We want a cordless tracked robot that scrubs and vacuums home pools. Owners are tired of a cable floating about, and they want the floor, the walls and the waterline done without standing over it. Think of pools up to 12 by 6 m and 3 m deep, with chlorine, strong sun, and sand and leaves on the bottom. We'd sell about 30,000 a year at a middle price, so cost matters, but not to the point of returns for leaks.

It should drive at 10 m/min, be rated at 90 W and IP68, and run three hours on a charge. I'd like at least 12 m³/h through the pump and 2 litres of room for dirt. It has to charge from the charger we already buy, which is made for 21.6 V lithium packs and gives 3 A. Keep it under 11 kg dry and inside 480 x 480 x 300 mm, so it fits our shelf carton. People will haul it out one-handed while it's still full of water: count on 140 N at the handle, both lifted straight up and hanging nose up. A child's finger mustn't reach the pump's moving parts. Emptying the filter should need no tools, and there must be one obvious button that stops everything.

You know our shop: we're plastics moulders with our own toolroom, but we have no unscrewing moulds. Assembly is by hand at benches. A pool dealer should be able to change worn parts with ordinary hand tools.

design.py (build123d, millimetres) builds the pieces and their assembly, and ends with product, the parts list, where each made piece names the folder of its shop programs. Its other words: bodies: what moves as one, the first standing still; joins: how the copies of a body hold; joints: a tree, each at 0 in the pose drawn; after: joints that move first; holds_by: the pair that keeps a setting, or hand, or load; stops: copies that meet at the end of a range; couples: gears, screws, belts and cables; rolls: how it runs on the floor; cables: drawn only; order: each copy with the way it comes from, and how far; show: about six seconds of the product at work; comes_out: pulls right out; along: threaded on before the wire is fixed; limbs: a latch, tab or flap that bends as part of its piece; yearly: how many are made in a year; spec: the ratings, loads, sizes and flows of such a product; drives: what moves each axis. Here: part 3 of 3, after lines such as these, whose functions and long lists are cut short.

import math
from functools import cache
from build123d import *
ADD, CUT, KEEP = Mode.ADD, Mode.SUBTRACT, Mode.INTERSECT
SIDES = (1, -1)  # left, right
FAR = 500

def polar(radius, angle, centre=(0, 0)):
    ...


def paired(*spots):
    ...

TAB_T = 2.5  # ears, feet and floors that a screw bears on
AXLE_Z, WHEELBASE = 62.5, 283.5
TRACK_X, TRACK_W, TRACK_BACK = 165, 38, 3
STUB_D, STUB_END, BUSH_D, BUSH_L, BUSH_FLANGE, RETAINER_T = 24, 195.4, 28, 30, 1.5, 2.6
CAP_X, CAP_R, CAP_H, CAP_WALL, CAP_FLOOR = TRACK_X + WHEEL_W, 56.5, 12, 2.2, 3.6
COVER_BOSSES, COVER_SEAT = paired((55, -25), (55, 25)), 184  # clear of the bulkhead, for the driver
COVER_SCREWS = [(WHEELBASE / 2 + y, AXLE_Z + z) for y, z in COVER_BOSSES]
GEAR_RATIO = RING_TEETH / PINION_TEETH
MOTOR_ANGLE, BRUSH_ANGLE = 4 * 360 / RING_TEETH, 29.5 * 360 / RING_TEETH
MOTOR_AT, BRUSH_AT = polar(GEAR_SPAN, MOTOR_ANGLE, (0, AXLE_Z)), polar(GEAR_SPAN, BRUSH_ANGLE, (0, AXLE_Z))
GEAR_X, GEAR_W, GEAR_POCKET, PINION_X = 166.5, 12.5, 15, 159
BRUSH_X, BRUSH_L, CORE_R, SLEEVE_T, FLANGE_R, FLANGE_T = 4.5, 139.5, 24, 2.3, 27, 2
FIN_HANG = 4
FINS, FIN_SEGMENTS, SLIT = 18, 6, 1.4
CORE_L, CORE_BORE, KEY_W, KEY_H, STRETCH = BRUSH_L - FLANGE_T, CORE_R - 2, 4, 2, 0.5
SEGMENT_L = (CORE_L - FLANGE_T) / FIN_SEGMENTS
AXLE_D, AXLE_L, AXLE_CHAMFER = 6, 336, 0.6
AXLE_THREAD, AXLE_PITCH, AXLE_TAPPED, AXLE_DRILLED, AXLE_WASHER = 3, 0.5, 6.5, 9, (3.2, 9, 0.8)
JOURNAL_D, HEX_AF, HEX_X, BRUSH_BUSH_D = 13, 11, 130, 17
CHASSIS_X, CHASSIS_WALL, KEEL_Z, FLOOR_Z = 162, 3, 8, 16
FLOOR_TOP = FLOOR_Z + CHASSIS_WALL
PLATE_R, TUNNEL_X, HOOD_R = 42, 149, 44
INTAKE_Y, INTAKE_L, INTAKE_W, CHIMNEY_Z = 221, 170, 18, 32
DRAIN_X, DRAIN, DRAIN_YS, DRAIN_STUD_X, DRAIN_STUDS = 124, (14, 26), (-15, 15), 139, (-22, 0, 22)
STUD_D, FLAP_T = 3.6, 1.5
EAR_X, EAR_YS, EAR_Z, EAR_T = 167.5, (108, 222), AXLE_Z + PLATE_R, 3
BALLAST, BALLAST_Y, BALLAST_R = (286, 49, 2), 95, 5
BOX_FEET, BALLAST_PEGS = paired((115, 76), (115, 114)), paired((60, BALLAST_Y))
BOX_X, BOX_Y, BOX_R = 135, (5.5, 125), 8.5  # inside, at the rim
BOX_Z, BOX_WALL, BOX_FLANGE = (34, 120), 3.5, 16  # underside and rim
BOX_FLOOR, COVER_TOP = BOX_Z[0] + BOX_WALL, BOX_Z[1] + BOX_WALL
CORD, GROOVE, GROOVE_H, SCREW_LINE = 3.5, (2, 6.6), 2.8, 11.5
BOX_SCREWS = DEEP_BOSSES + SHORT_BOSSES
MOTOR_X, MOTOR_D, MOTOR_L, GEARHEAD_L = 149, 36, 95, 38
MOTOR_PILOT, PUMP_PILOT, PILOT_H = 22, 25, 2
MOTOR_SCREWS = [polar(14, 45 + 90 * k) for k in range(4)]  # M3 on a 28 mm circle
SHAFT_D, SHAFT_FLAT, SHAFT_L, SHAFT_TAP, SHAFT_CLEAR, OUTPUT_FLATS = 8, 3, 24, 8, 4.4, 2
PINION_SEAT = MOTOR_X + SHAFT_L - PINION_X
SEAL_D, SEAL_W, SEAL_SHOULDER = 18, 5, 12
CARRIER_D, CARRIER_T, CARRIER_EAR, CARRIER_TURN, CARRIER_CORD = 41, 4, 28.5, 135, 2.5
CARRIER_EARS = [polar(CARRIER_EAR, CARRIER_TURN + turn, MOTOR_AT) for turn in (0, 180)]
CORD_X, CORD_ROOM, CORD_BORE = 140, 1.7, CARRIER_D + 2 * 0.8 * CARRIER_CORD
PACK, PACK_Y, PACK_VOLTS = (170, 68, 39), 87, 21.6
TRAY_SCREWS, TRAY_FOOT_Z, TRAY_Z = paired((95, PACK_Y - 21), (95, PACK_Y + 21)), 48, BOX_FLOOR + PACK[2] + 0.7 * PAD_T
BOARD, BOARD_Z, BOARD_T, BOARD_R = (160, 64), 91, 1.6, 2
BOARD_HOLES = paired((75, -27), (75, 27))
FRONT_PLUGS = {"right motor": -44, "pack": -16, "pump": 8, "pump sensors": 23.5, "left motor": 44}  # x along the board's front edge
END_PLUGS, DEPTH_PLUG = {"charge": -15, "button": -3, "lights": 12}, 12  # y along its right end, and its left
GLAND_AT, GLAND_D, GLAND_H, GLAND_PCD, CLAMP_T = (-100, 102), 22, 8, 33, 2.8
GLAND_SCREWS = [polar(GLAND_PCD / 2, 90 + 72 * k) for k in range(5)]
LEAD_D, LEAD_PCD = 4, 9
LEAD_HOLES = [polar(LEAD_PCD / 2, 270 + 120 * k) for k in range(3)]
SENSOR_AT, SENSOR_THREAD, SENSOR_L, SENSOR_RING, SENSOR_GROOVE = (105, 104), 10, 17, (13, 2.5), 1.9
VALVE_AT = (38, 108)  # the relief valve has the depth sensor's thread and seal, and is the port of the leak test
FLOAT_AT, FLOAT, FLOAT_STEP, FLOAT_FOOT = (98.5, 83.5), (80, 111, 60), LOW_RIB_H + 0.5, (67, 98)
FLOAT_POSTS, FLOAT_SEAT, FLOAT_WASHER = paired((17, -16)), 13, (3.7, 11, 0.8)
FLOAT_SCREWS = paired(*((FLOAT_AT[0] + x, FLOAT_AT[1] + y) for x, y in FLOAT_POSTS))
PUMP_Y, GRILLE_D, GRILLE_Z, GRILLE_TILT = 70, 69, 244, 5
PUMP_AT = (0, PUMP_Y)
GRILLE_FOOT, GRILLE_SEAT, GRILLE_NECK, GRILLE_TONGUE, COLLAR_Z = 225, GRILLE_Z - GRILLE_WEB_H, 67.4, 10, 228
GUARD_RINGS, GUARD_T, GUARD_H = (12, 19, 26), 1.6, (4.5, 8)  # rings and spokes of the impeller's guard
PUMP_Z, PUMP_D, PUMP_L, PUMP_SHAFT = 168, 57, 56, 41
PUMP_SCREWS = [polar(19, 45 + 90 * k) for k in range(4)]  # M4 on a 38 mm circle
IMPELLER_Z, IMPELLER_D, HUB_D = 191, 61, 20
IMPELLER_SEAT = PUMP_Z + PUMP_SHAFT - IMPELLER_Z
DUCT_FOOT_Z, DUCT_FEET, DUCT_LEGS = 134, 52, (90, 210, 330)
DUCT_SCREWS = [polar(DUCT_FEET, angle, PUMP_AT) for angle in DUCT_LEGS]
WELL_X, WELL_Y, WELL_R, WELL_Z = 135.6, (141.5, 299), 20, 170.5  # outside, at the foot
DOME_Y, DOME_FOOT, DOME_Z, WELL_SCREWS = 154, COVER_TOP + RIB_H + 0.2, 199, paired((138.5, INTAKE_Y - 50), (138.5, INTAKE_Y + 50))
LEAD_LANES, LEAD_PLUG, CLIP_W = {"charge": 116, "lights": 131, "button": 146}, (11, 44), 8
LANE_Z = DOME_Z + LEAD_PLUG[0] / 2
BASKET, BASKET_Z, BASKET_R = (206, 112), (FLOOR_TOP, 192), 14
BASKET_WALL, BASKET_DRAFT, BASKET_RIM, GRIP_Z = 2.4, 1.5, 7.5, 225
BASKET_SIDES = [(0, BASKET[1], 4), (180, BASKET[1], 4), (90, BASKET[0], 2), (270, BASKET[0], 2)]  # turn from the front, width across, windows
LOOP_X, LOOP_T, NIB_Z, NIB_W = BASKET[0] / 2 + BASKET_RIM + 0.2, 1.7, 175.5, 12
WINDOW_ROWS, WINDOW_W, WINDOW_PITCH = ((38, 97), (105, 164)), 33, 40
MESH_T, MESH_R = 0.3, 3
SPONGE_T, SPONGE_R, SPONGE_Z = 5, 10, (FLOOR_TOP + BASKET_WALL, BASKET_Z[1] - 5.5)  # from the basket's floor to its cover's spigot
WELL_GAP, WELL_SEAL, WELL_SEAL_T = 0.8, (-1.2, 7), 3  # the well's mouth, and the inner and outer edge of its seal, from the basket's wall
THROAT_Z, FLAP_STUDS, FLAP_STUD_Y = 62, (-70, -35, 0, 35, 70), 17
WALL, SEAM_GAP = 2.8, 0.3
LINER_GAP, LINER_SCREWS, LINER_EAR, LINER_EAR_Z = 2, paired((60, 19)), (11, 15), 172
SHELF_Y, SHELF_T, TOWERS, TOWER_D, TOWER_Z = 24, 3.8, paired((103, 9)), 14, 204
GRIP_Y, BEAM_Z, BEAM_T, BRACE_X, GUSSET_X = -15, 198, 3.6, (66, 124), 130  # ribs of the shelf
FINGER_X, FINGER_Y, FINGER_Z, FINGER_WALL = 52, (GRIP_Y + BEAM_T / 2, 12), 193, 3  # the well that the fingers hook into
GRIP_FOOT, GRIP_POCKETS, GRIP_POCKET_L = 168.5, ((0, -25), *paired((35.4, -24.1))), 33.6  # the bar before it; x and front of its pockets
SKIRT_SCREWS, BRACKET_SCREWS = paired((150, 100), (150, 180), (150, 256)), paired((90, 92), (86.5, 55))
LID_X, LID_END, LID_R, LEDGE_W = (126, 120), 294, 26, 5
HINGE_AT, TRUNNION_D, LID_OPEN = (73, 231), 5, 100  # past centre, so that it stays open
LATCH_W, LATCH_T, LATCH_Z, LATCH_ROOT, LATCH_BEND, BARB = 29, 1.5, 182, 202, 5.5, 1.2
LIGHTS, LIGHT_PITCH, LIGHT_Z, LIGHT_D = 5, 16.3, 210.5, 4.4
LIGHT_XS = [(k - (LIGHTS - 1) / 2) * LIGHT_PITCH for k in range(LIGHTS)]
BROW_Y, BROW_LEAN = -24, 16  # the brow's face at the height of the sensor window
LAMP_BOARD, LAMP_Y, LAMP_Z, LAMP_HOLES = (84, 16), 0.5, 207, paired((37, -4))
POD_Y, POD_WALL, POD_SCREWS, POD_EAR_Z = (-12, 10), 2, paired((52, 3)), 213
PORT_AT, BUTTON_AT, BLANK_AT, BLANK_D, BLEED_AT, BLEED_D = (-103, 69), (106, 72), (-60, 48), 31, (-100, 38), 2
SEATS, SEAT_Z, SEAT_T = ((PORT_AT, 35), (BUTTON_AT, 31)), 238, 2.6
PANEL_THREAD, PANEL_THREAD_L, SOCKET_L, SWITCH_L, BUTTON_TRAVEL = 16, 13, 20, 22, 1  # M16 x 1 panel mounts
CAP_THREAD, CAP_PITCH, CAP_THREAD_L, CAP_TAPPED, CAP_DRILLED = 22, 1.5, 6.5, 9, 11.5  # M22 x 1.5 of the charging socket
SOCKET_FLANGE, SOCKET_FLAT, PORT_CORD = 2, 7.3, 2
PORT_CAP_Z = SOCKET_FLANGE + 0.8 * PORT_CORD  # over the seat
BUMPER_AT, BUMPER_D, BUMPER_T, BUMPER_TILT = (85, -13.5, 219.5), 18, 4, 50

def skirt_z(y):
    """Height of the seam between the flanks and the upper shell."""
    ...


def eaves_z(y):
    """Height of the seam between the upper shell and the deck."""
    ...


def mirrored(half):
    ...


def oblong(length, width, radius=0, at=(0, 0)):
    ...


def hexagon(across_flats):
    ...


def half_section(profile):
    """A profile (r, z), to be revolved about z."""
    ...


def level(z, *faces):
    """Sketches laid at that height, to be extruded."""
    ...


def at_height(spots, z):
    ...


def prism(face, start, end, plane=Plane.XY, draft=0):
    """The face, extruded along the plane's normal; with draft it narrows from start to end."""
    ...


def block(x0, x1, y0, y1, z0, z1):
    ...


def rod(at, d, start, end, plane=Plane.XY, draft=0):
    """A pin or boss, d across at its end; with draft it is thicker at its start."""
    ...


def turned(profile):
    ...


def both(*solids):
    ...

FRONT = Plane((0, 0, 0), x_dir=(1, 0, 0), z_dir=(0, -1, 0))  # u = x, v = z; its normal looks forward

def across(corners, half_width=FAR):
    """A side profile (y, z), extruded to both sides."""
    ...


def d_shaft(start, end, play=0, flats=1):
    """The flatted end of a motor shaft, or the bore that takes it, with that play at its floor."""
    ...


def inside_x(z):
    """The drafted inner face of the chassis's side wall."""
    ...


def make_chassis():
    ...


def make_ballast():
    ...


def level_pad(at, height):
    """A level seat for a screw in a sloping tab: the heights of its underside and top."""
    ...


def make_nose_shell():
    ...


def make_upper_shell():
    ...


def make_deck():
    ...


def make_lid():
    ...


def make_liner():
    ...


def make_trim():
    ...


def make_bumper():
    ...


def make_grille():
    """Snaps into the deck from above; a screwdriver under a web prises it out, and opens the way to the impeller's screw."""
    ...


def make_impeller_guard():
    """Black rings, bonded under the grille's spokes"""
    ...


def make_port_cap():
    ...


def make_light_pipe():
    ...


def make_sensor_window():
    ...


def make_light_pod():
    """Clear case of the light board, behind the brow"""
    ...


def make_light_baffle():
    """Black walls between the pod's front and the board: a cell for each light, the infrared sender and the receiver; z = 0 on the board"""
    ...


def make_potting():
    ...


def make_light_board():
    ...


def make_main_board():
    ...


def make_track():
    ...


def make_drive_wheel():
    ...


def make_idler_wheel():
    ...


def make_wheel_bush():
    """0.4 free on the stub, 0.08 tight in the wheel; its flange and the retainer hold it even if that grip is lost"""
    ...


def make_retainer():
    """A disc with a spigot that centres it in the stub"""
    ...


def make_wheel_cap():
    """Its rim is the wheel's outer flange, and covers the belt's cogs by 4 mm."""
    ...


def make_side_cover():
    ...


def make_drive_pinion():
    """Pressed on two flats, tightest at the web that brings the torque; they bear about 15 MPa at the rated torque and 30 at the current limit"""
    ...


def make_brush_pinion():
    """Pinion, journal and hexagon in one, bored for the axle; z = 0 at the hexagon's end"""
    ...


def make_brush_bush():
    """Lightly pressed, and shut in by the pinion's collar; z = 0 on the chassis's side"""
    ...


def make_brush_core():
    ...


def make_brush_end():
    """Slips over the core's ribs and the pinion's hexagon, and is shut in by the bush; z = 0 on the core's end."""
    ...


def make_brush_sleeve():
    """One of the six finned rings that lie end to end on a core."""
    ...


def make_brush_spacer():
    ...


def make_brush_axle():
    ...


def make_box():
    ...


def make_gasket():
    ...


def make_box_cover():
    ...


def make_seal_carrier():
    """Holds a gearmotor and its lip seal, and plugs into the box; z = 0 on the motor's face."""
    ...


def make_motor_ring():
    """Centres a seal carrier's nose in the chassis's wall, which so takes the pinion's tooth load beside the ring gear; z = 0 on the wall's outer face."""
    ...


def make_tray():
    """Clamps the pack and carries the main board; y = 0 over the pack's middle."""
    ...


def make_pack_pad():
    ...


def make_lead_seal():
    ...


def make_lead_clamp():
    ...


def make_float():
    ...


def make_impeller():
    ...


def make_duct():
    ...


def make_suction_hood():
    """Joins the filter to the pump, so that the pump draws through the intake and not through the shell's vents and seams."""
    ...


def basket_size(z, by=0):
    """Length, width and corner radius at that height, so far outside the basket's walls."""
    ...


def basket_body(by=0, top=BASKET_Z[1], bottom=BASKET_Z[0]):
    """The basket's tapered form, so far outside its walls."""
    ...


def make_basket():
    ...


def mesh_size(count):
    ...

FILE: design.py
def mesh_panel(count):
    with BuildPart() as mesh:
        with BuildSketch():
            RectangleRounded(*mesh_size(count), MESH_R)
        extrude(amount=MESH_T)
    return mesh.part


def make_long_mesh():
    return mesh_panel(BASKET_SIDES[0][2])


def make_short_mesh():
    return mesh_panel(BASKET_SIDES[2][2])


def mesh_place(turn, width, _):
    z = (WINDOW_ROWS[0][0] + WINDOW_ROWS[1][1]) / 2
    inside = width / 2 - BASKET_WALL - (BASKET_Z[1] - z) * math.tan(math.radians(BASKET_DRAFT))
    return Pos(0, INTAKE_Y) * Rot(0, 0, turn) * Pos(0, -inside, z) * Rot(BASKET_DRAFT - 90, 0, 0)


def sponge_size(z, depth=0):
    """The sponge is cut 0.2 a side larger than the basket's inside."""
    return *basket_size(z, 0.2 - BASKET_WALL - depth)[:2], SPONGE_R - depth


def make_sponge():
    """Fine filter of reticulated foam sheet, seamed into a sleeve. It lines the basket, so that the flow presses it on the walls and the mesh."""
    with BuildPart() as sponge:
        loft([level(z, oblong(*sponge_size(z))) for z in SPONGE_Z], ruled=True)
        loft([level(z, oblong(*sponge_size(z, SPONGE_T))) for z in SPONGE_Z], ruled=True, mode=CUT)
    return sponge.part


def make_well_seal():
    """Closed-cell foam on the suction hood; its inner edge wipes the basket's plain wall above the windows."""
    inner, outer = (basket_size(WELL_Z, by) for by in WELL_SEAL)
    with BuildPart() as seal:
        with BuildSketch():
            RectangleRounded(*outer)
            RectangleRounded(*inner, mode=CUT)
        extrude(amount=WELL_SEAL_T)
    return seal.part


def grip_slot():
    return prism(oblong(86, 19, 8, (0, GRIP_Z - 19.5)), -6, 120, FRONT)


def loop_eye():
    return prism(oblong(NIB_W + 1, 4.4, at=(0, NIB_Z + 2)), LOOP_X - 0.5, FAR, Plane.YZ)


def make_basket_cover():
    low, end = BASKET_Z[1], NIB_Z - 3.9
    loop = [(LOOP_X + x, z) for x, z in ((-0.1, low + 1), (LOOP_T + 0.1, low + 1), (LOOP_T - 0.1, end), (0.8, end), (0.1, end + 1.2))]
    with BuildPart() as cover:
        with BuildSketch(Plane.XY.offset(low)):
            RectangleRounded(2 * LOOP_X, BASKET[1] + 2 * BASKET_RIM, BASKET_R + BASKET_RIM)
            RectangleRounded(2 * (LOOP_X + LOOP_T + 0.1), 30, 1)
            with Locations(*paired((85, 0))):  # the air bleeds out
                Circle(BLEED_D / 2, mode=CUT)
        extrude(amount=BASKET_WALL)
        add(basket_body(-BASKET_WALL - 0.3, low + 1, low - 5) - prism(oblong(BASKET[0] - 9, BASKET[1] - 9, BASKET_R - 4), low - 6, low + 1, draft=1))
        # two loops snap over the basket's nibs, and carry it full of water
        add(both(prism(loop, -NIB_W, NIB_W, FRONT)))
        add(both(loop_eye()), mode=CUT)
        # the grip and its gussets; the shut lid keeps it from rising out of the well
        add(prism(mirrored([(72, low + 1), (54, GRIP_Z, 10)]), -3, 3, FRONT) & across(mirrored([(1.7, low), (1.3, GRIP_Z + 1)])))
        add(both(across([(-22, low + 1), (22, low + 1), (0, low + 22)]) & prism(oblong(2, 60, at=(53, 0)), low, low + 27, draft=1)))
        add(grip_slot(), mode=CUT)
    return cover.part


def flap(plan, studs, wall):
    """A silicone leaf whose barbed studs are pulled through a wall above z = 0."""
    r = STUD_D / 2
    with BuildPart() as leaf:
        extrude(plan, -FLAP_T)
        with Locations(*studs):
            add(turned([(0, -0.5), (r, -0.5), (r, wall), (r + 0.6, wall), (r + 0.6, wall + 0.5), (r - 0.8, wall + 4), (0, wall + 4)]))
    return leaf.part


def make_intake_flap():
    return flap(oblong(INTAKE_L + 6, INTAKE_W + 16, 4, (0, -5)), [(x, -FLAP_STUD_Y) for x in FLAP_STUDS], BASKET_WALL)


def make_drain_flap():
    return flap(oblong(32, 66, 4, (-11, 0)), [(0, y) for y in DRAIN_STUDS], CHASSIS_WALL)


# ---------------------------------------------------------------- bought parts

def screw(d, length, head, height, pointed):
    tip = [(0.1 * d, -length), (d / 2, 0.8 * d - length)] if pointed else [(0.39 * d, -length), (d / 2, 0.12 * d - length)]
    with BuildPart() as part:
        revolve(half_section([(0, -length), *tip, (d / 2, 0), (head / 2, 0), (head / 2, height, 0.55 * height), (0, height)]))
        with BuildSketch(Plane.XY.offset(0.4 * height)):
            for turn in (0, 90):
                Rectangle(0.56 * head, 0.24 * d, turn)
        extrude(amount=height, mode=CUT)
    return part.part


def make_tapping_screw(d, length):
    return screw(d, length, *{2.9: (5.5, 2.4), 3.5: (6.6, 2.9), 4.2: (8, 3.5)}[d], pointed=True)


def make_pan_screw(d, length):
    return screw(d, length, *{3: (5.6, 2.4), 4: (8, 3.1)}[d], pointed=False)


def make_washer(bore, d, thickness):
    with BuildPart() as washer:
        Cylinder(d / 2, thickness, align=(Align.CENTER, Align.CENTER, Align.MIN))
        Hole(bore / 2)
    return washer.part


def make_thin_nut(d, across_flats, height):
    with BuildPart() as nut:
        extrude(hexagon(across_flats), height)
        Hole(d / 2)
    return nut.part


def make_o_ring(bore, cord):
    with BuildPart() as part:
        Torus((bore + cord) / 2, cord / 2)
    return part.part


def make_lip_seal():
    lip, case = SHAFT_D / 2, SEAL_D / 2 + 0.1
    with BuildPart() as seal:
        revolve(half_section([(lip, 0), (case, 0), (case, SEAL_W), (case - 1.6, SEAL_W), (case - 1.6, 2), (lip + 1.8, 2), (lip + 1.8, SEAL_W - 1), (lip, SEAL_W - 1)]))
    return seal.part


def make_motor_case(d, length, gearhead, pilot, screws, thread_d):
    neck = [(d / 2, -gearhead), (d / 2 - 0.5, -gearhead), (d / 2 - 0.5, -length, 2)] if gearhead else [(d / 2, -length, 2)]
    with BuildPart() as case:
        revolve(half_section([(0, PILOT_H), (pilot / 2, PILOT_H), (pilot / 2, 0), (d / 2, 0, 0.5), *neck, (0, -length)]))
        Hole((SHAFT_D + 0.1) / 2, 14)
        with Locations(*screws):
            Hole(thread_d / 2, SHAFT_TAP)
    return case.part


def make_motor_shaft(length, flat, flats=1):
    with BuildPart() as shaft:
        add([rod((0, 0), SHAFT_D, -13.9, length - flat), d_shaft(length - flat, length, flats=flats)])
        with Locations((0, 0, length)):
            Hole(4 / 2, SHAFT_TAP)
    return shaft.part


def make_pack():
    with BuildPart() as pack:
        Box(*PACK, align=(Align.CENTER, Align.CENTER, Align.MIN))
        fillet(pack.edges().filter_by(Axis.Y), 8)
    return pack.part


def make_desiccant():
    with BuildPart() as bag:
        Box(24, 46, 12, align=(Align.CENTER, Align.CENTER, Align.MIN))
        fillet(bag.edges(), 4)
    return bag.part


def bulkhead_mount():
    """A threaded shank, and a head with the groove of an O-ring."""
    shank = SENSOR_THREAD / 2
    return [(0, -SENSOR_L), (shank, -SENSOR_L), (shank, 0), (6.2, 0), (6.2, SENSOR_GROOVE), (9.5, SENSOR_GROOVE), (9.5, 0), (11, 0)]


def make_depth_sensor():
    with BuildPart() as sensor:
        revolve(half_section([*bulkhead_mount(), (11, 6, 1), (2, 6), (2, 4), (0, 4)]))
    return sensor.part


def make_relief_valve():
    with BuildPart() as valve:
        revolve(half_section([*bulkhead_mount(), (11, 6, 1), (6, 6), (6, 9), (9, 9), (9, 16, 2), (0, 16)]))
        with Locations((0, 0, -SENSOR_L)):
            Hole(6 / 2, SENSOR_L)
    return valve.part


def panel_mount(length):
    return [(0, -length), (7, -length), (7, -PANEL_THREAD_L), (PANEL_THREAD / 2, -PANEL_THREAD_L), (PANEL_THREAD / 2, 0)]


def make_socket():
    top, flange = PORT_CAP_Z + CAP_THREAD_L, [(14.5, 0), (14.5, SOCKET_FLANGE), (CAP_THREAD / 2, SOCKET_FLANGE)]
    with BuildPart() as socket:
        revolve(half_section([*panel_mount(SOCKET_L), *flange, (CAP_THREAD / 2, top), (8, top), (8, 3), (0, 3)]))
        add(block(-FAR, FAR, -FAR, -SOCKET_FLAT, -SOCKET_L, 0), mode=CUT)
        with BuildSketch(Plane.XY.offset(SOCKET_FLANGE)):  # two pins and a key
            with Locations(*paired((3.5, 0))):
                Circle(2.5 / 2)
            with Locations((0, 7.5)):
                Rectangle(2, 2)
        extrude(amount=7)
    return socket.part


def make_lead_plug():
    """Both halves, screwed together."""
    (d, length), lead = LEAD_PLUG, LEAD_D / 2
    half = [(lead, length / 2), (lead + 1.5, length / 2), (d / 2 - 1, length / 2 - 8), (d / 2 - 1, 5), (d / 2, 5)]
    with BuildPart() as plug:
        revolve(half_section([*half, *((r, -z) for r, z in half[::-1])]))
    return plug.part


def make_switch():
    with BuildPart() as switch:
        revolve(half_section([*panel_mount(SWITCH_L), (14.2, 0), (14.2, 4.6, 1.5), (11.6, 4.6), (11.6, 1.5), (0, 1.5)]))
        with Locations((*polar(12.9, -90), 4.6)):  # index dot
            Hole(1.6 / 2, 0.5)
    return switch.part


def make_button():
    with BuildPart() as button:
        revolve(half_section([(0, 1.5 + BUTTON_TRAVEL), (11.5, 1.5 + BUTTON_TRAVEL), (11.5, 5, 1), (4, 5.8, 20), (0, 5.8)]))
    return button.part

# ---------------------------------------------------------------- assembly

def outboard(side, x, at, turn=0):
    """On an axis across the robot, z outward; turn is measured from the tail upward."""
    return Location(Plane((side * x, *at), x_dir=(0, side, 0), z_dir=(side, 0, 0))) * Rot(0, 0, turn if side > 0 else 180 - turn)


def from_below(spots, z):
    return [place * Rot(180, 0, 0) for place in at_height(spots, z)]


AXLES = [(side, (y, AXLE_Z)) for y in (0, WHEELBASE) for side in SIDES]
BRUSH_TURN = BRUSH_ANGLE - 60
SHAFT_SCREW_X, PUMP_SCREW_Z = MOTOR_X + SHAFT_L + TAB_T, PUMP_Z + PUMP_SHAFT + TAB_T

if __name__ == "__main__":
    track, drive_wheel, idler_wheel, wheel_cap = make_track(), make_drive_wheel(), make_idler_wheel(), make_wheel_cap()
    wheel_bush, retainer, side_cover = make_wheel_bush(), make_retainer(), make_side_cover()
    drive_pinion, brush_pinion, brush_bush = make_drive_pinion(), make_brush_pinion(), make_brush_bush()

    brush_core, brush_end, brush_sleeve = make_brush_core(), make_brush_end(), make_brush_sleeve()
    motor_ring, sensor_ring, sensor_nut = make_motor_ring(), make_o_ring(*SENSOR_RING), make_thin_nut(SENSOR_THREAD, 16, 5)
    foam, drain_flap, bumper, light_pipe = make_float(), make_drain_flap(), make_bumper(), make_light_pipe()
    long_mesh, short_mesh = make_long_mesh(), make_short_mesh()
    carrier, carrier_ring, lip_seal = make_seal_carrier(), make_o_ring(CARRIER_D, CARRIER_CORD), make_lip_seal()
    gearmotor, output = make_motor_case(MOTOR_D, MOTOR_L, GEARHEAD_L, MOTOR_PILOT, MOTOR_SCREWS, 3), make_motor_shaft(SHAFT_L, PINION_SEAT, OUTPUT_FLATS)
    panel_nut, float_washer = make_thin_nut(PANEL_THREAD, 24, 8), make_washer(*FLOAT_WASHER)
    axle_washer, lead_plug = make_washer(*AXLE_WASHER), make_lead_plug()
    st29x9, st35x13, st35x16 = make_tapping_screw(2.9, 9.5), make_tapping_screw(3.5, 13), make_tapping_screw(3.5, 16)
    st42x19, st42x38 = make_tapping_screw(4.2, 19), make_tapping_screw(4.2, 38)
    m3x6, m3x8, m4x8, m4x10 = make_pan_screw(3, 6), make_pan_screw(3, 8), make_pan_screw(4, 8), make_pan_screw(4, 10)
    deck_seats = from_below(TOWERS, TOWER_Z - TAB_T) + from_below(BRACKET_SCREWS, lambda at: level_pad(at, eaves_z)[0])
    track_places = [Location(Plane.YZ.offset(side * (TRACK_X + TRACK_W / 2))) * Pos(WHEELBASE / 2, AXLE_Z) for side in SIDES]
    lamp_place = Location(FRONT.offset(-LAMP_Y - BOARD_T)) * Pos(0, LAMP_Z)
    assembly = Compound(children=[
        make_chassis(),  # Chassis-1
        make_nose_shell(),  # Nose shell-1
        make_upper_shell(),  # Upper shell-1
        make_deck(),  # Deck-1
        make_lid(),  # Lid-1
        make_liner(),  # Handle liner-1
        make_trim(),  # Handle trim-1
        *[Pos(side * BUMPER_AT[0], *BUMPER_AT[1:]) * bumper for side in SIDES],  # Bumper
        Pos(*PUMP_AT, GRILLE_FOOT) * make_grille(),  # Grille-1
        Pos(*PUMP_AT, GRILLE_SEAT - GUARD_H[1]) * make_impeller_guard(),  # Impeller guard-1
        Pos(*PORT_AT, SEAT_Z) * make_socket(),  # Charging socket-1
        Pos(*PORT_AT, SEAT_Z + (SOCKET_FLANGE + PORT_CAP_Z) / 2) * make_o_ring(CAP_THREAD, PORT_CORD),  # Port ring-1
        Pos(*PORT_AT, SEAT_Z + PORT_CAP_Z) * make_port_cap(),  # Port cap-1
        Pos(*BUTTON_AT, SEAT_Z) * make_switch(),  # Power switch-1
        Pos(*BUTTON_AT, SEAT_Z) * make_button(),  # Power button-1
        *[place * panel_nut for place in from_below((PORT_AT, BUTTON_AT), SEAT_Z - SEAT_T)],  # Panel nut
        *[Location(FRONT.offset(-BROW_Y - WALL)) * Pos(x, LIGHT_Z) * light_pipe for x in LIGHT_XS],  # Light pipe
        make_sensor_window(),  # Sensor window-1
        make_light_pod(),  # Light pod-1
        lamp_place * make_light_board(),  # Light board-1
        lamp_place * Pos(0, 0, BOARD_T) * make_light_baffle(),  # Light baffle-1
        make_potting(),  # Potting-1
        *[place * track for place in track_places],  # Track
        *[outboard(side, TRACK_X, at) * drive_wheel for side, at in AXLES[:2]],  # Drive wheel
        *[outboard(side, TRACK_X, at) * idler_wheel for side, at in AXLES[2:]],  # Idler wheel
        *[outboard(side, TRACK_X, at) * wheel_bush for side, at in AXLES],  # Wheel bush
        *[outboard(side, STUB_END, at) * retainer for side, at in AXLES],  # Wheel retainer
        *[outboard(side, CAP_X, at) * wheel_cap for side, at in AXLES],  # Wheel cap
        *[outboard(side, COVER_SEAT, (WHEELBASE / 2, AXLE_Z)) * side_cover for side in SIDES],  # Side cover
        *[outboard(side, PINION_X, MOTOR_AT, MOTOR_ANGLE) * drive_pinion for side in SIDES],  # Drive pinion
        *[outboard(side, HEX_X, BRUSH_AT, BRUSH_TURN) * brush_pinion for side in SIDES],  # Brush pinion
        *[outboard(side, CHASSIS_X, BRUSH_AT) * brush_bush for side in SIDES],  # Brush bush
        *[outboard(side, BRUSH_X, BRUSH_AT, BRUSH_TURN) * brush_core for side in SIDES],  # Brush core
        *[outboard(side, BRUSH_X + FLANGE_T + k * SEGMENT_L, BRUSH_AT, BRUSH_TURN) * brush_sleeve for side in SIDES for k in range(FIN_SEGMENTS)],  # Brush sleeve
        *[outboard(side, BRUSH_X + CORE_L, BRUSH_AT, BRUSH_TURN) * brush_end for side in SIDES],  # Brush end
        outboard(1, 0, BRUSH_AT) * make_brush_spacer(),  # Brush spacer-1
        outboard(1, 0, BRUSH_AT) * make_brush_axle(),  # Brush axle-1
        *[outboard(side, AXLE_L / 2, BRUSH_AT) * axle_washer for side in SIDES],  # Axle washer
        *[outboard(side, AXLE_L / 2 + AXLE_WASHER[2], BRUSH_AT) * m3x6 for side in SIDES],  # Axle screw
        Pos(0, BALLAST_Y, FLOOR_TOP) * make_ballast(),  # Ballast plate-1
        *[Pos(side * DRAIN_STUD_X, INTAKE_Y, FLOOR_Z) * Rot(0, 0, 90 - 90 * side) * drain_flap for side in SIDES],  # Drain flap
        make_box(),  # Motor box-1
        Pos(0, 0, BOX_Z[1] - GROOVE_H / 2) * make_gasket(),  # Box gasket-1
        make_box_cover(),  # Box cover-1
        *[outboard(side, MOTOR_X, MOTOR_AT, CARRIER_TURN) * carrier for side in SIDES],  # Seal carrier
        *[outboard(side, CORD_X, MOTOR_AT) * carrier_ring for side in SIDES],  # Carrier ring
        *[outboard(side, CHASSIS_X, MOTOR_AT, 270) * motor_ring for side in SIDES],  # Motor ring
        *[outboard(side, MOTOR_X, MOTOR_AT, CARRIER_TURN) * gearmotor for side in SIDES],  # Gearmotor
        *[outboard(side, MOTOR_X, MOTOR_AT, MOTOR_ANGLE) * output for side in SIDES],  # Gearmotor output
        *[outboard(side, MOTOR_X + CARRIER_T, MOTOR_AT) * lip_seal for side in SIDES],  # Lip seal
        *[Pos(*PUMP_AT, PUMP_Z + BOX_WALL + k * SEAL_W) * lip_seal for k in range(2)],  # Lip seal
        Pos(*PUMP_AT, PUMP_Z) * make_motor_case(PUMP_D, PUMP_L, 0, PUMP_PILOT, PUMP_SCREWS, 4),  # Pump motor-1
        Pos(*PUMP_AT, PUMP_Z) * make_motor_shaft(PUMP_SHAFT, IMPELLER_SEAT),  # Pump shaft-1
        Pos(*PUMP_AT, IMPELLER_Z) * make_impeller(),  # Impeller-1
        Pos(*PUMP_AT) * make_duct(),  # Duct-1
        make_suction_hood(),  # Suction hood-1
        Pos(0, INTAKE_Y, WELL_Z) * make_well_seal(),  # Well seal-1
        *[outboard(1, 0, (y, LANE_Z)) * lead_plug for y in LEAD_LANES.values()],  # Lead plug
        Pos(0, PACK_Y, BOX_FLOOR) * make_pack(),  # Battery pack-1
        Pos(0, PACK_Y, BOX_FLOOR + PACK[2]) * make_pack_pad(),  # Pack pad-1
        Pos(0, PACK_Y) * make_tray(),  # Board tray-1
        Pos(0, PACK_Y, BOARD_Z) * make_main_board(),  # Main board-1
        Pos(BOX_X - 16, PACK_Y + 6, BOX_FLOOR) * make_desiccant(),  # Desiccant-1
        Pos(*SENSOR_AT, COVER_TOP) * make_depth_sensor(),  # Depth sensor-1
        Pos(*VALVE_AT, COVER_TOP) * make_relief_valve(),  # Relief valve-1
        *[place * sensor_ring for place in at_height([SENSOR_AT, VALVE_AT], COVER_TOP + SENSOR_GROOVE / 2)],  # Sensor ring
        *[place * sensor_nut for place in from_below([SENSOR_AT, VALVE_AT], BOX_Z[1])],  # Sensor nut
        Pos(*GLAND_AT, COVER_TOP) * make_lead_seal(),  # Lead seal-1
        Pos(*GLAND_AT, COVER_TOP + GLAND_H) * make_lead_clamp(),  # Lead clamp-1
        *[Pos(*at, COVER_TOP) * foam for at in paired(FLOAT_AT)],  # Float
        *[place * float_washer for place in at_height(FLOAT_SCREWS, COVER_TOP + FLOAT_SEAT)],  # Float washer
        Pos(0, INTAKE_Y) * make_basket(),  # Basket-1
        *[mesh_place(*side) * long_mesh for side in BASKET_SIDES[:2]],  # Long mesh
        *[mesh_place(*side) * short_mesh for side in BASKET_SIDES[2:]],  # Short mesh
        Pos(0, INTAKE_Y) * make_sponge(),  # Filter sponge-1
        Pos(0, INTAKE_Y, THROAT_Z) * Rot(180, 0, 0) * make_intake_flap(),  # Intake flap-1
        Pos(0, INTAKE_Y) * make_basket_cover(),  # Basket cover-1
        *[outboard(side, MOTOR_X + CARRIER_T, MOTOR_AT, CARRIER_TURN) * Pos(*at) * m3x8 for side in SIDES for at in MOTOR_SCREWS],  # Gearmotor screw
        *[Pos(*PUMP_AT) * place * m4x10 for place in at_height(PUMP_SCREWS, PUMP_Z + BOX_WALL)],  # Pump screw
        *[outboard(side, SHAFT_SCREW_X, MOTOR_AT) * m4x8 for side in SIDES],  # Shaft screw
        Pos(*PUMP_AT, PUMP_SCREW_Z) * m4x8,  # Shaft screw-3
        *[outboard(side, MOTOR_X + CARRIER_T, at) * st35x13 for side in SIDES for at in CARRIER_EARS],  # Carrier screw
        *[place * st35x13 for place in at_height(TRAY_SCREWS, TRAY_FOOT_Z + TAB_T)],  # Tray screw
        *[Pos(0, PACK_Y) * place * st29x9 for place in at_height(BOARD_HOLES, BOARD_Z + BOARD_T)],  # Board screw
        *[Pos(*GLAND_AT) * place * st29x9 for place in at_height(GLAND_SCREWS, COVER_TOP + GLAND_H + CLAMP_T)],  # Clamp screw
        *[place * st35x16 for place in at_height(BOX_SCREWS, COVER_TOP)],  # Box screw
        *[place * st35x13 for place in at_height(DUCT_SCREWS, DUCT_FOOT_Z + TAB_T)],  # Duct screw
        *[place * st35x13 for place in at_height(FLOAT_SCREWS, COVER_TOP + FLOAT_SEAT + FLOAT_WASHER[2])],  # Float screw
        *[place * st42x19 for place in from_below(BOX_FEET, FLOOR_Z)],  # Floor screw
        *[place * st35x13 for place in from_below(WELL_SCREWS, FLOOR_Z)],  # Hood screw
        *[outboard(side, STUB_END + RETAINER_T, at) * st42x19 for side, at in AXLES],  # Wheel screw
        *[outboard(-side, 0.03 - inside_x(z), (y, z)) * st42x38 for side in SIDES for y, z in COVER_SCREWS],  # Side screw
        *[place * st35x13 for place in at_height(paired(*((EAR_X, y) for y in EAR_YS)), EAR_Z + EAR_T)],  # Shell screw
        *[place * st35x13 for place in from_below(SKIRT_SCREWS, lambda at: level_pad(at, skirt_z)[0])],  # Skirt screw
        *[place * st35x16 for place in deck_seats],  # Deck screw
        *[place * st35x13 for place in from_below(LINER_SCREWS, LINER_EAR_Z - TAB_T)],  # Liner screw
        *[place * st29x9 for place in from_below(POD_SCREWS, POD_EAR_Z - TAB_T)],  # Pod screw
        *[lamp_place * place * st29x9 for place in from_below(LAMP_HOLES, 0)],  # Lamp screw
    ])
    for child in assembly.children:
        child.move(Pos(0, 0, FIN_HANG))


# ---------------------------------------------------------------- product

def made(folder, material, finish, **more):
    return {"folder": folder, "material": material, "finish": finish, **more}


def stainless(name, **more):
    return {"bought": name, "material": "stainless steel 316", "finish": "stainless steel", **more}


def thread(male, d, pitch, start, end, at=(0, 0)):
    return {"male": male, "d": d, "pitch": pitch, "from": [*at, start], "to": [*at, end]}


def copies(name, *numbers):
    """copies("Pin", 3) are Pin-1 to Pin-3; copies("Pin", 5, 8) are Pin-5 to Pin-8."""
    return [f"{name}-{k}" for k in range(numbers[0] if len(numbers) > 1 else 1, numbers[-1] + 1)]


def put(names, way=None, travel=40, **more):
    return {"put": [names] if isinstance(names, str) else names, **({"from": list(way), "travel": travel} if way else {}), **more}


def over_floor(x, y, z):
    return [x, y, z + FIN_HANG]


def lead(d, finish, *points):
    return {"d": d, "finish": finish, "through": [["frame", over_floor(*at), list(way)] for at, way in points]}


UP, DOWN, FORE, AFT, LEFT, RIGHT = (0, 0, 1), (0, 0, -1), (0, -1, 0), (0, 1, 0), (1, 0, 0), (-1, 0, 0)
HANDS = [("left", 1, LEFT, RIGHT), ("right", 2, RIGHT, LEFT)]  # name, number of its copies, outward, inward
MATT, SATIN, GLOSS, DARK = "#26262b plastic", "#1b1b20 plastic", "#0b0b0d plastic", "#303034 plastic"
BLUE, WHITE = "#46b4f0 plastic", "white plastic"
GEARMOTOR = "brushless geared motor 36 mm, 21.6 V 10 W, 27:1, 108 rpm, 0.6 N m, Hall sensors, output with two flats"
PUMP_MOTOR = "brushless motor 57 mm, 21.6 V 60 W, 2800 rpm, 0.2 N m, Hall sensors, two ball bearings"
SWITCH = "sealed push button IP68, 16 mm, 28 mm head, momentary, 24 V 1 A, potted lead"
PLUG_Z, PLUG_Y, PLUG_X = BOARD_Z + BOARD_T + 3, PACK_Y - BOARD[1] / 2, BOARD[0] / 2
PACK_BOW = 18  # radius of the half turn in the pack's lead
LOOP_Z = 56  # foot of the service loops: all leads from the box's cover are plugged in while it is held 100 mm over the rim
GLAND_WAYS = {name: (GLAND_AT[0] + x, GLAND_AT[1] + y) for name, (x, y) in zip(("charge", "lights", "button"), LEAD_HOLES)}
PANEL_MALE = thread(True, PANEL_THREAD, 1, 0, -PANEL_THREAD_L)
WHEELS = copies("Drive wheel", 2) + copies("Idler wheel", 2)
SLEEVES = {k: copies("Brush sleeve", FIN_SEGMENTS * (k - 1) + 1, FIN_SEGMENTS * k) for k in (1, 2)}
SIDE_HINGES = [  # joint, body, x, (y, z)
    ("drive", "wheel", TRACK_X + BUSH_L / 2, (0, AXLE_Z)),
    ("idler", "idler", TRACK_X + BUSH_L / 2, (WHEELBASE, AXLE_Z)),
    ("pinion", "pinion", MOTOR_X, MOTOR_AT),
    ("brush", "brush", TUNNEL_X + 5, BRUSH_AT),
]


def front_plug(name):
    return (FRONT_PLUGS[name], PLUG_Y, PLUG_Z), AFT


def deck_lead(name, *points):
    """Two lengths: from the main board through a service loop, the lead seal and the float to the plug on the suction hood, and on to a part on the deck."""
    y, gland, lane = PACK_Y + END_PLUGS[name], GLAND_WAYS[name], LEAD_LANES[name]
    loop = [((-PLUG_X, y, PLUG_Z), RIGHT), ((-98, y, 78), DOWN), ((-112, y, LOOP_Z), RIGHT), ((-126, y, 78), UP)]
    rise = [((*gland, BOX_Z[1]), UP), ((*gland, COVER_TOP + FLOAT[2] - 8), UP), ((-78, lane + 1, LANE_Z - 7), (1, 0.2, 0.4))]
    plug_in, plug_out = (((side * LEAD_PLUG[1] / 2, lane, LANE_Z), LEFT) for side in SIDES[::-1])
    return lead(LEAD_D, "black rubber", *loop, *rise, plug_in), lead(LEAD_D, "black rubber", plug_out, *points)


def pump_lead(name, d, finish, side):
    """From the pump motor through a service loop over a gearmotor to the board's front edge."""
    loop = [((side * 42, 36, 109), (side, 0, 0)), ((side * 56, 23, 109), FORE), ((side * 42, 10, 109), (-side, 0, 0)), ((FRONT_PLUGS[name], 32, 101), (0, 1, -0.3))]
    return lead(d, finish, ((side * 20, PUMP_Y - 20, PUMP_Z - PUMP_L + 4), (side * 0.5, -1, -0.3)), *loop, front_plug(name))


product = {
    "name": "Cordless tracked pool cleaner",
    "yearly": 30000,
    "pieces": {
        "Chassis": made("chassis", "ABS", SATIN),
        "Nose shell": made("nose_shell", "ASA", SATIN),
        "Upper shell": made("upper_shell", "ASA", GLOSS),
        "Deck": made("deck", "ASA", MATT),
        "Lid": made("lid", "ASA", GLOSS),
        "Handle liner": made("liner", "ASA", SATIN),
        "Handle trim": made("trim", "ASA", BLUE, set=True),
        "Bumper": made("bumper", "TPE", MATT),
        "Grille": made("grille", "ASA", BLUE),
        "Impeller guard": made("impeller_guard", "ASA", SATIN),
        "Port cap": made("port_cap", "PC-ABS", SATIN, threads=[thread(False, CAP_THREAD, CAP_PITCH, 0, CAP_TAPPED)]),
        "Light pipe": made("light_pipe", "PC", "#9be4ff plastic"),
        "Sensor window": made("sensor_window", "PC", GLOSS),
        "Light pod": made("light_pod", "PC", "clear"),
        "Light baffle": made("light_baffle", "ABS", SATIN),
        "Light board": made("light_board", "FR4", "green"),
        "Track": made("track", "TPU", DARK),
        "Drive wheel": made("drive_wheel", "PC-ABS", DARK),
        "Idler wheel": made("idler_wheel", "PC-ABS", DARK),
        "Wheel bush": made("wheel_bush", "acetal (POM)", WHITE),
        "Wheel retainer": made("retainer", "ABS", DARK),
        "Wheel cap": made("wheel_cap", "ASA", MATT),
        "Side cover": made("side_cover", "ASA", MATT),
        "Drive pinion": made("drive_pinion", "acetal (POM)", WHITE),
        "Brush pinion": made("brush_pinion", "acetal (POM)", WHITE),
        "Brush bush": made("brush_bush", "HDPE", "light grey plastic"),
        "Brush core": made("brush_core", "ABS", SATIN),
        "Brush end": made("brush_end", "ABS", SATIN),
        "Brush sleeve": made("brush_sleeve", "TPE", SATIN),
        "Brush spacer": made("brush_spacer", "acetal (POM)", SATIN),
        "Brush axle": made("brush_axle", "stainless steel 316", "stainless steel",
                           threads=[thread(False, AXLE_THREAD, AXLE_PITCH, side * AXLE_L / 2, side * (AXLE_L / 2 - AXLE_TAPPED)) for side in SIDES]),
        "Ballast plate": made("ballast", "stainless steel 316", "stainless steel"),
        "Drain flap": made("drain_flap", "silicone", "grey rubber"),
        "Motor box": made("box", "PC-ABS V0", DARK),
        "Box gasket": made("gasket", "silicone", "#c8501e rubber"),
        "Box cover": made("box_cover", "PC-ABS V0", DARK),
        "Seal carrier": made("seal_carrier", "PPS-GF40", SATIN),
        "Motor ring": made("motor_ring", "ABS", DARK),
        "Impeller": made("impeller", "PP-GF30", SATIN),
        "Duct": made("duct", "PP-GF30", SATIN),
        "Suction hood": made("suction_hood", "ABS", DARK),
        "Well seal": made("well_seal", "foam", "black foam"),
        "Pack pad": made("pack_pad", "foam", "black foam"),
        "Board tray": made("tray", "PC-ABS V0", "grey plastic"),
        "Main board": made("main_board", "FR4", "green"),
        "Lead seal": made("lead_seal", "silicone", "#c8501e rubber"),
        "Lead clamp": made("lead_clamp", "PP-GF30", SATIN),
        "Float": made("float", "foam", "white foam"),
        "Basket": made("basket", "PP", "grey plastic"),
        "Long mesh": made("long_mesh", "PP", WHITE, flexible=True),
        "Short mesh": made("short_mesh", "PP", WHITE, flexible=True),
        "Filter sponge": made("sponge", "foam", "#4a6f96 foam"),
        "Intake flap": made("intake_flap", "silicone", "grey rubber"),
        "Basket cover": made("basket_cover", "PP", "grey plastic"),
        "Gearmotor": {"bought": GEARMOTOR, "finish": "zinc steel", "grams": 465,
                      "threads": [thread(False, 3, 0.5, 0, -SHAFT_TAP, at) for at in MOTOR_SCREWS]},
        "Gearmotor output": stainless(GEARMOTOR, grams=13, threads=[thread(False, 4, 0.7, SHAFT_L, SHAFT_L - SHAFT_TAP)]),
        "Pump motor": {"bought": PUMP_MOTOR, "finish": "black paint", "grams": 630,
                       "threads": [thread(False, 4, 0.7, 0, -SHAFT_TAP, at) for at in PUMP_SCREWS]},
        "Pump shaft": stainless(PUMP_MOTOR, grams=20, threads=[thread(False, 4, 0.7, PUMP_SHAFT, PUMP_SHAFT - SHAFT_TAP)]),
        "Battery pack": {"bought": "lithium-ion battery pack 6S3P 18650, 21.6 V 10.5 Ah, with protection board and thermistor",
                         "finish": "blue plastic", "grams": 1000},
        "Desiccant": {"bought": "silica gel sachet 10 g, self-adhesive", "finish": "#d2b48c card", "grams": 10},
        "Depth sensor": stainless("depth sensor 2 bar, I2C 3.3 V, M10 bulkhead", grams=15, threads=[thread(True, SENSOR_THREAD, 1.5, 0, -SENSOR_L)]),
        "Relief valve": stainless("pressure relief valve IP68, opens outward at 0.15 bar, M10 bulkhead", grams=22, threads=[thread(True, SENSOR_THREAD, 1.5, 0, -SENSOR_L)]),
        "Charging socket": {"bought": "keyed charging socket IP68, 2 pins, 30 V 5 A, potted, M16 panel mount", "finish": "black plastic", "grams": 18,
                            "threads": [PANEL_MALE, thread(True, CAP_THREAD, CAP_PITCH, SOCKET_FLANGE, PORT_CAP_Z + CAP_THREAD_L)]},
        "Power switch": {"bought": SWITCH, "finish": SATIN, "grams": 14, "threads": [PANEL_MALE]},
        "Power button": {"bought": SWITCH, "finish": MATT, "grams": 2},
        "Potting": {"bought": "clear polyurethane potting resin", "finish": "clear", "grams": 40},
        "Lead plug": {"bought": "keyed in-line plug and socket IP68, M8, 2 to 6 pins, 30 V 4 A on two pins", "finish": "black plastic", "grams": 7},
        "Lip seal": {"bought": "spring-loaded shaft seal 8 x 18 x 5, FKM, 0.5 bar, greased", "material": "rubber FKM", "finish": "#5a3a2a rubber", "grams": 3},
        "Carrier ring": {"bought": f"ORING {CARRIER_D}x{CARRIER_CORD}", "material": "rubber EPDM"},
        "Port ring": {"bought": f"ORING {CAP_THREAD}x{PORT_CORD}", "material": "rubber EPDM"},
        "Sensor ring": {"bought": f"ORING {SENSOR_RING[0]}x{SENSOR_RING[1]}", "material": "rubber EPDM"},
        "Panel nut": stainless("ISO4035 M16x1"),
        "Sensor nut": stainless("ISO4035 M10"),
        "Float washer": stainless("wide washer DIN 9021 3.7 x 11 x 0.8", grams=0.5),
        "Gearmotor screw": stainless("sealing pan screw M3 x 8, O-ring under the head", grams=0.9, threads=[thread(True, 3, 0.5, 0, -8)]),
        "Pump screw": stainless("sealing pan screw M4 x 10, O-ring under the head", grams=2, threads=[thread(True, 4, 0.7, 0, -10)]),
        "Shaft screw": stainless("pan screw M4 x 8 to ISO 7045, with thread-locking patch", grams=1.7, threads=[thread(True, 4, 0.7, 0, -8)]),
        "Axle screw": stainless("pan screw M3 x 6 to ISO 7045, with thread-locking patch", grams=0.7, threads=[thread(True, 3, 0.5, 0, -6)]),
        "Axle washer": stainless("wide washer DIN 9021 3.2 x 9 x 0.8", grams=0.35),
        **{f"{name} screw": stainless("TAPPING 2.9x9.5") for name in ("Board", "Clamp", "Pod", "Lamp")},
        **{f"{name} screw": stainless("TAPPING 3.5x13") for name in ("Carrier", "Tray", "Duct", "Float", "Hood", "Shell", "Skirt", "Liner")},
        **{f"{name} screw": stainless("TAPPING 3.5x16") for name in ("Box", "Deck")},
        **{f"{name} screw": stainless("TAPPING 4.2x19") for name in ("Floor", "Wheel")},
        "Side screw": stainless("TAPPING 4.2x38"),
    },
    "bodies": {
        "frame": ["Chassis-1"],
        **{f"{hand} wheel": [f"Drive wheel-{k}", f"Wheel bush-{k}", f"Wheel cap-{k}"] for hand, k, *_ in HANDS},
        **{f"{hand} idler": [f"Idler wheel-{k}", f"Wheel bush-{k + 2}", f"Wheel cap-{k + 2}"] for hand, k, *_ in HANDS},
        **{f"{hand} pinion": [f"Gearmotor output-{k}", f"Drive pinion-{k}", f"Shaft screw-{k}"] for hand, k, *_ in HANDS},
        "left brush": [*(f"Brush {name}-1" for name in ("core", "end", "pinion", "axle", "spacer")), *SLEEVES[1], *copies("Axle washer", 2), *copies("Axle screw", 2)],
        "right brush": [*(f"Brush {name}-2" for name in ("core", "end", "pinion")), *SLEEVES[2]],
        "impeller": ["Pump shaft-1", "Impeller-1", "Shaft screw-3"],
        "lid": ["Lid-1"],
        "basket": ["Basket-1", *copies("Long mesh", 2), *copies("Short mesh", 2), "Filter sponge-1", "Intake flap-1", "Basket cover-1"],
        "port cap": ["Port cap-1"],
        "button": ["Power button-1"],
    },
    "joins": [
        *[[f"Wheel bush-{k}", name, "press"] for k, name in enumerate(WHEELS, 1)],
        *[[f"Wheel cap-{k}", name, "snap"] for k, name in enumerate(WHEELS, 1)],
        *[[name, f"Brush core-{k}", "press"] for k in (1, 2) for name in SLEEVES[k]],  # stretched on by 2%, over a key and between flanges
        *[[f"Drive pinion-{k}", f"Gearmotor output-{k}", "press"] for k in (1, 2)],
        *[[f"Lip seal-{k}", f"Seal carrier-{k}", "press"] for k in (1, 2)],
        *[[name, "Chassis-1", "press"] for name in copies("Brush bush", 2) + copies("Motor ring", 2)],
        *[[name, "Chassis-1", "snap"] for name in copies("Drain flap", 2)],
        *[[name, "Box cover-1", "press"] for name in (*copies("Lip seal", 3, 4), "Lead seal-1")],
        *[[name, "Deck-1", "snap"] for name in (*copies("Bumper", 2), "Grille-1")],
        *[[name, "Deck-1", "glue"] for name in (*copies("Light pipe", LIGHTS), "Sensor window-1")],
        *[[name, "Basket-1", "weld"] for name in copies("Long mesh", 2) + copies("Short mesh", 2)],
        *[[name, "Suction hood-1", "snap"] for name in copies("Lead plug", 3)],
        ["Handle trim-1", "Handle liner-1", "stake"],
        *[[name, "Light pod-1", "glue"] for name in ("Potting-1", "Light baffle-1")],  # the resin sets round the baffle
        ["Impeller guard-1", "Grille-1", "glue"],
        ["Well seal-1", "Suction hood-1", "glue"],
        ["Desiccant-1", "Motor box-1", "glue"],
        ["Pack pad-1", "Battery pack-1", "glue"],
        ["Filter sponge-1", "Basket-1", "press"],
        ["Intake flap-1", "Basket-1", "snap"],
        ["Basket cover-1", "Basket-1", "snap"],
    ],
    "joints": [
        *[{"name": f"{hand} {name}", "type": "hinge", "on": "frame", "moves": f"{hand} {body}", "at": over_floor(out[0] * x, *at), "axis": [1, 0, 0]}
          for hand, _, out, _ in HANDS for name, body, x, at in SIDE_HINGES],
        {"name": "pump", "type": "hinge", "on": "frame", "moves": "impeller", "at": over_floor(*PUMP_AT, PUMP_Z), "axis": [0, 0, 1]},
        {"name": "lid", "type": "hinge", "on": "frame", "moves": "lid", "at": over_floor(0, *HINGE_AT), "axis": [1, 0, 0],
         "range": [0, LID_OPEN], "after": {"catch": LATCH_BEND}, "holds_by": "hand"},
        {"name": "basket", "type": "slide", "on": "frame", "moves": "basket", "at": over_floor(0, INTAKE_Y, BASKET_Z[0]), "axis": [0, 0, 1],
         "range": [0, 230], "after": {"catch": LATCH_BEND, "lid": LID_OPEN}, "comes_out": True, "holds_by": "hand"},
        {"name": "port cap", "type": "screw", "on": "frame", "moves": "port cap", "at": over_floor(*PORT_AT, SEAT_Z + PORT_CAP_Z), "axis": [0, 0, 1],
         "pitch": CAP_PITCH, "range": [0, 360 * 5], "comes_out": True},
        {"name": "button", "type": "slide", "on": "frame", "moves": "button", "at": over_floor(*BUTTON_AT, SEAT_Z + 4), "axis": [0, 0, -1],
         "range": [0, BUTTON_TRAVEL], "holds_by": ["Power button-1", "Power switch-1"]},
    ],
    "stops": [{"joint": "lid", "at": LID_OPEN, "between": ["Lid-1", "Deck-1"]}],
    "limbs": [
        {"name": "catch", "of": "Lid-1", "box": [[-LATCH_W / 2 - 1, LID_END - 4, LATCH_Z - 5], [LATCH_W / 2 + 1, LID_END + 3, LATCH_ROOT]],
         "at": over_floor(0, LID_END - 1, LATCH_ROOT), "axis": [-1, 0, 0], "range": [0, LATCH_BEND]},
    ],
    "couples": [
        *[{"follows": f"{hand} {name}", "drive": f"{hand} drive", "ratio": GEAR_RATIO, "between": [f"{pinion}-{k}", f"Drive wheel-{k}"]}
          for hand, k, *_ in HANDS for name, pinion in (("pinion", "Drive pinion"), ("brush", "Brush pinion"))],
        *[{"follows": f"{hand} idler", "drive": f"{hand} drive", "between": [f"Idler wheel-{k}", f"Drive wheel-{k}"], "belt": f"Track-{k}"}
          for hand, k, *_ in HANDS],
    ],
    "drives": [
        *[{"joint": f"{hand} drive", "by": [f"Gearmotor-{k}", f"Gearmotor output-{k}"], "rated": 2, "peak": 5, "speed": 162} for hand, k, *_ in HANDS],
        {"joint": "pump", "by": ["Pump motor-1", "Pump shaft-1"], "rated": 0.2, "peak": 0.35, "speed": 16800},
    ],
    "rolls": {"along": [0, -1, 0], "wheels": [[f"{hand} drive", f"Drive wheel-{k}"] for hand, k, *_ in HANDS]},
    # Rails: pack 21.6 V, 4.2 A running and 6.5 A at the drivers' limits, through fuse F1 (10 A) and power switch Q1; 3.3 V, 0.5 A from converter U1 behind Q1;
    # charger 25.2 V, 3 A through F2 and D1, ahead of Q1.
    # Power button, which is also the stop: J6. Latch U7 turns Q1 on at a long press, and off at any other, without the processor;
    # the drivers then have no supply until it is pressed again. Off, the board draws 0.01 mA.
    # Motors: drivers U4 and U5 (tracks, 1 A for 5 N m, plugs J3 and J4) and U6 (pump, 4.3 A, plugs J5 and J9) limit the current by themselves.
    # The processor U2 reads all nine Hall sensors, commutates each motor with three sines, and lets go of one whose sensors stand still.
    # It starts the pump only when the depth sensor reads water; overspeed tells of air.
    # Lights and infrared: J7. Depth sensor: J8. Gyroscope U3 is on the board.
    "cables": [
        lead(5, "red plastic", *(((FRONT_PLUGS["pack"], *polar(PACK_BOW, -a, (PACK_Y - PACK[1] / 2, PLUG_Z - PACK_BOW))), (0, *polar(1, -a - 90)))
                                 for a in range(90, 270, 45)), front_plug("pack")),
        *[lead(4, "black plastic", ((out[0] * (MOTOR_X - MOTOR_L), MOTOR_AT[0] - 14, MOTOR_AT[1]), inward), ((out[0] * 36, 33, 90), (0, 1, 0.5)),
               front_plug(f"{hand} motor")) for hand, _, out, inward in HANDS],
        pump_lead("pump", 4, "yellow plastic", -1), pump_lead("pump sensors", 3, "grey plastic", 1),
        lead(2.5, "grey plastic", ((*SENSOR_AT, COVER_TOP - SENSOR_L), DOWN), ((104, 108, 72), DOWN), ((116, 104, LOOP_Z), LEFT), ((128, 98, 74), UP),
             ((108, 97, PLUG_Z), RIGHT), ((PLUG_X, PACK_Y + DEPTH_PLUG, PLUG_Z), RIGHT)),
        *deck_lead("charge", ((47, 92, LANE_Z), FORE), ((32, 42, LANE_Z), (-0.7, -0.7, 0)), ((0, 29, LANE_Z), RIGHT), ((-56, 34, LANE_Z), (-1, 0.25, 0)), ((-88, 52, 196), (-0.8, 0.8, -0.1)),
                  ((*PORT_AT, SEAT_Z - SOCKET_L), UP)),
        *deck_lead("button", ((92, 122, 196), (0.7, -0.7, -0.1)), ((BUTTON_AT[0], 94, 196), FORE), ((*BUTTON_AT, SEAT_Z - SWITCH_L), UP)),
        *deck_lead("lights", ((58, 105, LANE_Z), FORE), ((48, 46, LANE_Z + 3), (-0.7, -0.7, 0.1)), ((16, 28, LANE_Z + 5), (-1, -0.3, 0)),
                  ((0, POD_Y[1], LAMP_Z), FORE), ((0, LAMP_Y + BOARD_T, LAMP_Z), FORE)),
    ],
    "order": [
        *[{"group": f"{hand} motor", "steps": [
            put(f"Seal carrier-{k}"), put([f"Gearmotor-{k}", f"Gearmotor output-{k}"], inward, 45), put(copies("Gearmotor screw", 4 * k - 3, 4 * k), out, 15),
            put(f"Lip seal-{k}", out, 30), put(f"Carrier ring-{k}", inward, 95)]} for hand, k, out, inward in HANDS],

        {"group": "cover", "steps": [
            put("Box cover-1"), put("Lip seal-3", UP, 20), put("Lip seal-4", UP, 20),
            put(["Pump motor-1", "Pump shaft-1"], DOWN, 100), put(copies("Pump screw", 4), UP, 20),
            put(copies("Sensor ring", 2), UP, 10), put(["Depth sensor-1", "Relief valve-1"], UP, 30), put(copies("Sensor nut", 2), DOWN, 20),
            put("Lead seal-1", UP, 15), put("Lead clamp-1", UP, 15), put(copies("Clamp screw", 5), UP, 15)]},
        {"group": "sealed box", "steps": [
            put("Motor box-1"), put("Battery pack-1", UP, 90), put("Pack pad-1", UP, 50),
            put("Board tray-1", UP, 80), put(copies("Tray screw", 4), UP, 90), put("Desiccant-1", UP, 90),
            *[step for hand, k, out, _ in HANDS for step in (put(f"@{hand} motor", out, 105), put(copies("Carrier screw", 2 * k - 1, 2 * k), out, 20))],
            put("Main board-1", UP), put(copies("Board screw", 4), UP, 45),
            put("Box gasket-1", UP, 10), put("@cover", UP, 30), put(copies("Box screw", len(BOX_SCREWS)), UP, 25),
            put("Impeller-1", UP, 25), put("Shaft screw-3", UP, 15), put("Duct-1", UP, 90), put(copies("Duct screw", 3), UP, 20),
            put(copies("Float", 2), UP, 20), put(copies("Float washer", 4), UP, 55), put(copies("Float screw", 4), UP, 65)]},
        *[{"group": f"{hand} brush", "steps": [put(f"Brush core-{k}"), *(put(name, out, 140) for name in SLEEVES[k]), put(f"Brush end-{k}", out, 20)]}
          for hand, k, out, _ in HANDS],
        *[{"group": f"{hand} track", "steps": [
            put(f"Track-{k}"), put([f"Drive wheel-{k}", f"Idler wheel-{k}"], inward, 45), put([f"Wheel bush-{k}", f"Wheel bush-{k + 2}"], inward, 35)]}
          for hand, k, _, inward in HANDS],
        {"group": "filter", "steps": [
            put("Basket-1"), put("Long mesh-1", path=[[0, 3, 0], [0, 0, 170]]), put("Long mesh-2", path=[[0, -3, 0], [0, 0, 170]]),
            put("Short mesh-1", path=[[-3, 0, 0], [0, 0, 170]]), put("Short mesh-2", path=[[3, 0, 0], [0, 0, 170]]),
            put("Intake flap-1", UP, 145), put("Filter sponge-1", UP, 175), put("Basket cover-1", UP, 25)]},
        {"group": "lights", "steps": [
            put("Light pod-1"), put("Light baffle-1", AFT, 25), put("Light board-1", AFT, 20), put(copies("Lamp screw", 2), AFT, 25),
            put("Potting-1", in_place="poured")]},
        {"group": "outlet", "steps": [put("Grille-1"), put("Impeller guard-1", DOWN, 15)]},
        {"group": "deck", "steps": [
            put("Deck-1"), put(copies("Light pipe", LIGHTS), AFT, 15), put("Sensor window-1", AFT, 15),
            put("@lights", DOWN, 45), put(copies("Pod screw", 2), DOWN, 45), put("@outlet", UP, 25),
            put("Charging socket-1", UP, 30), put(["Power switch-1", "Power button-1"], UP, 30), put(copies("Panel nut", 2), DOWN, 25),
            put("Port ring-1", UP, 15), put("Port cap-1", UP, 15), put(copies("Bumper", 2), UP, 20)]},
        {"group": "handle", "steps": [put("Handle liner-1"), put("Handle trim-1", UP, 50)]},
        {"group": "shell", "steps": [
            put("Lid-1"), put("Upper shell-1", DOWN, 70, aside={"catch": [0, -1.8, 0]}), put("Nose shell-1", DOWN, 70), put(copies("Skirt screw", 6), DOWN, 20),
            put("@deck", UP, 70), put(copies("Deck screw", 6), DOWN, 45),
            put("@handle", path=[[0, 9.5, 0], [0, 0, -130]]), put(copies("Liner screw", 2), DOWN, 20)]},
        put("Chassis-1"), put(copies("Drain flap", 2), DOWN, 15),
        *[step for _, k, out, inward in HANDS
          for step in (put(f"Brush bush-{k}", out, 25), put(f"Side cover-{k}", out, 25), put(copies("Side screw", 4 * k - 3, 4 * k), inward, 45))],
        put("Ballast plate-1", UP, 110), put("@sealed box", UP, 110),
        *[put(f"Motor ring-{k}", out, 20, turn={"at": over_floor(0, *MOTOR_AT), "axis": list(out), "angle": 180}) for _, k, out, _ in HANDS],
        put(copies("Floor screw", 4), DOWN, 25),
        put("Suction hood-1", UP, 215), put(copies("Hood screw", 4), DOWN, 20), put("Well seal-1", UP, 45),
        put(copies("Lead plug", 3), UP, 15),  # the halves from the deck are joined to them last, through the open lid
        *[step for _, k, out, _ in HANDS for step in (put(f"Drive pinion-{k}", out, 40), put(f"Shaft screw-{k}", out, 30))],
        put("@left brush", (0, -1, -1), 90), put("Brush pinion-1", LEFT, 70), put("@right brush", (0, -1, -1), 90),
        put("Brush spacer-1", (0, -1, -1), 90), put("Brush axle-1", RIGHT, 360), put("Brush pinion-2", RIGHT, 70),
        *[put(f"Axle {name}-{k}", out, 25) for _, k, out, _ in HANDS for name in ("washer", "screw")],
        put("@filter", UP, 160), put("@shell", UP, 190), put(copies("Shell screw", 4), UP, 20),
        *[step for hand, k, out, _ in HANDS
          for step in (put(f"@{hand} track", out, 50), *(put([f"Wheel {name}-{k}", f"Wheel {name}-{k + 2}"], out, 25) for name in ("retainer", "screw", "cap")))],
    ],
    "show": [
        {"move": {"pump": 1440, "roll": 350}, "seconds": 2, "steady": True},
        {"move": {"pump": 2520, "roll": 100}, "seconds": 1.5, "steady": True},
        {"light": True, "seconds": 0.3},
        {"move": {"catch": LATCH_BEND}, "seconds": 0.2}, {"move": {"lid": LID_OPEN}, "seconds": 1}, {"move": {"basket": 200}, "seconds": 1},
    ],
    # Water: intake, flap, basket, sponge, mesh, suction hood, duct, grille. The impeller's pitch of 62 mm gives about 14 m3/h against 6 kPa,
    # of which an eighth leaks in at the hood's joints. The pack's 227 Wh last 2.5 h at full power, and 3 h at a mean of 75 W.
    "spec": {"size": [426, None, None], "grams": 9750, "volts": PACK_VOLTS, "watts": 90, "ip": 68, "loads": [
        {"on": "Nose shell-1", "newtons": 140, "way": [0, 0, 1], "at": over_floor(0, GRIP_Y - 3, GRIP_FOOT + 2)},  # lifted by its handle, full of water
        {"on": "Nose shell-1", "newtons": 140, "way": [0, -0.84, 0.54], "at": over_floor(0, FINGER_Y[0], GRIP_FOOT + 8)},  # hanging from it, nose up
        {"in": "Motor box-1", "bar": 0.3},  # 3 m of water, which presses from outside
    ]},
}
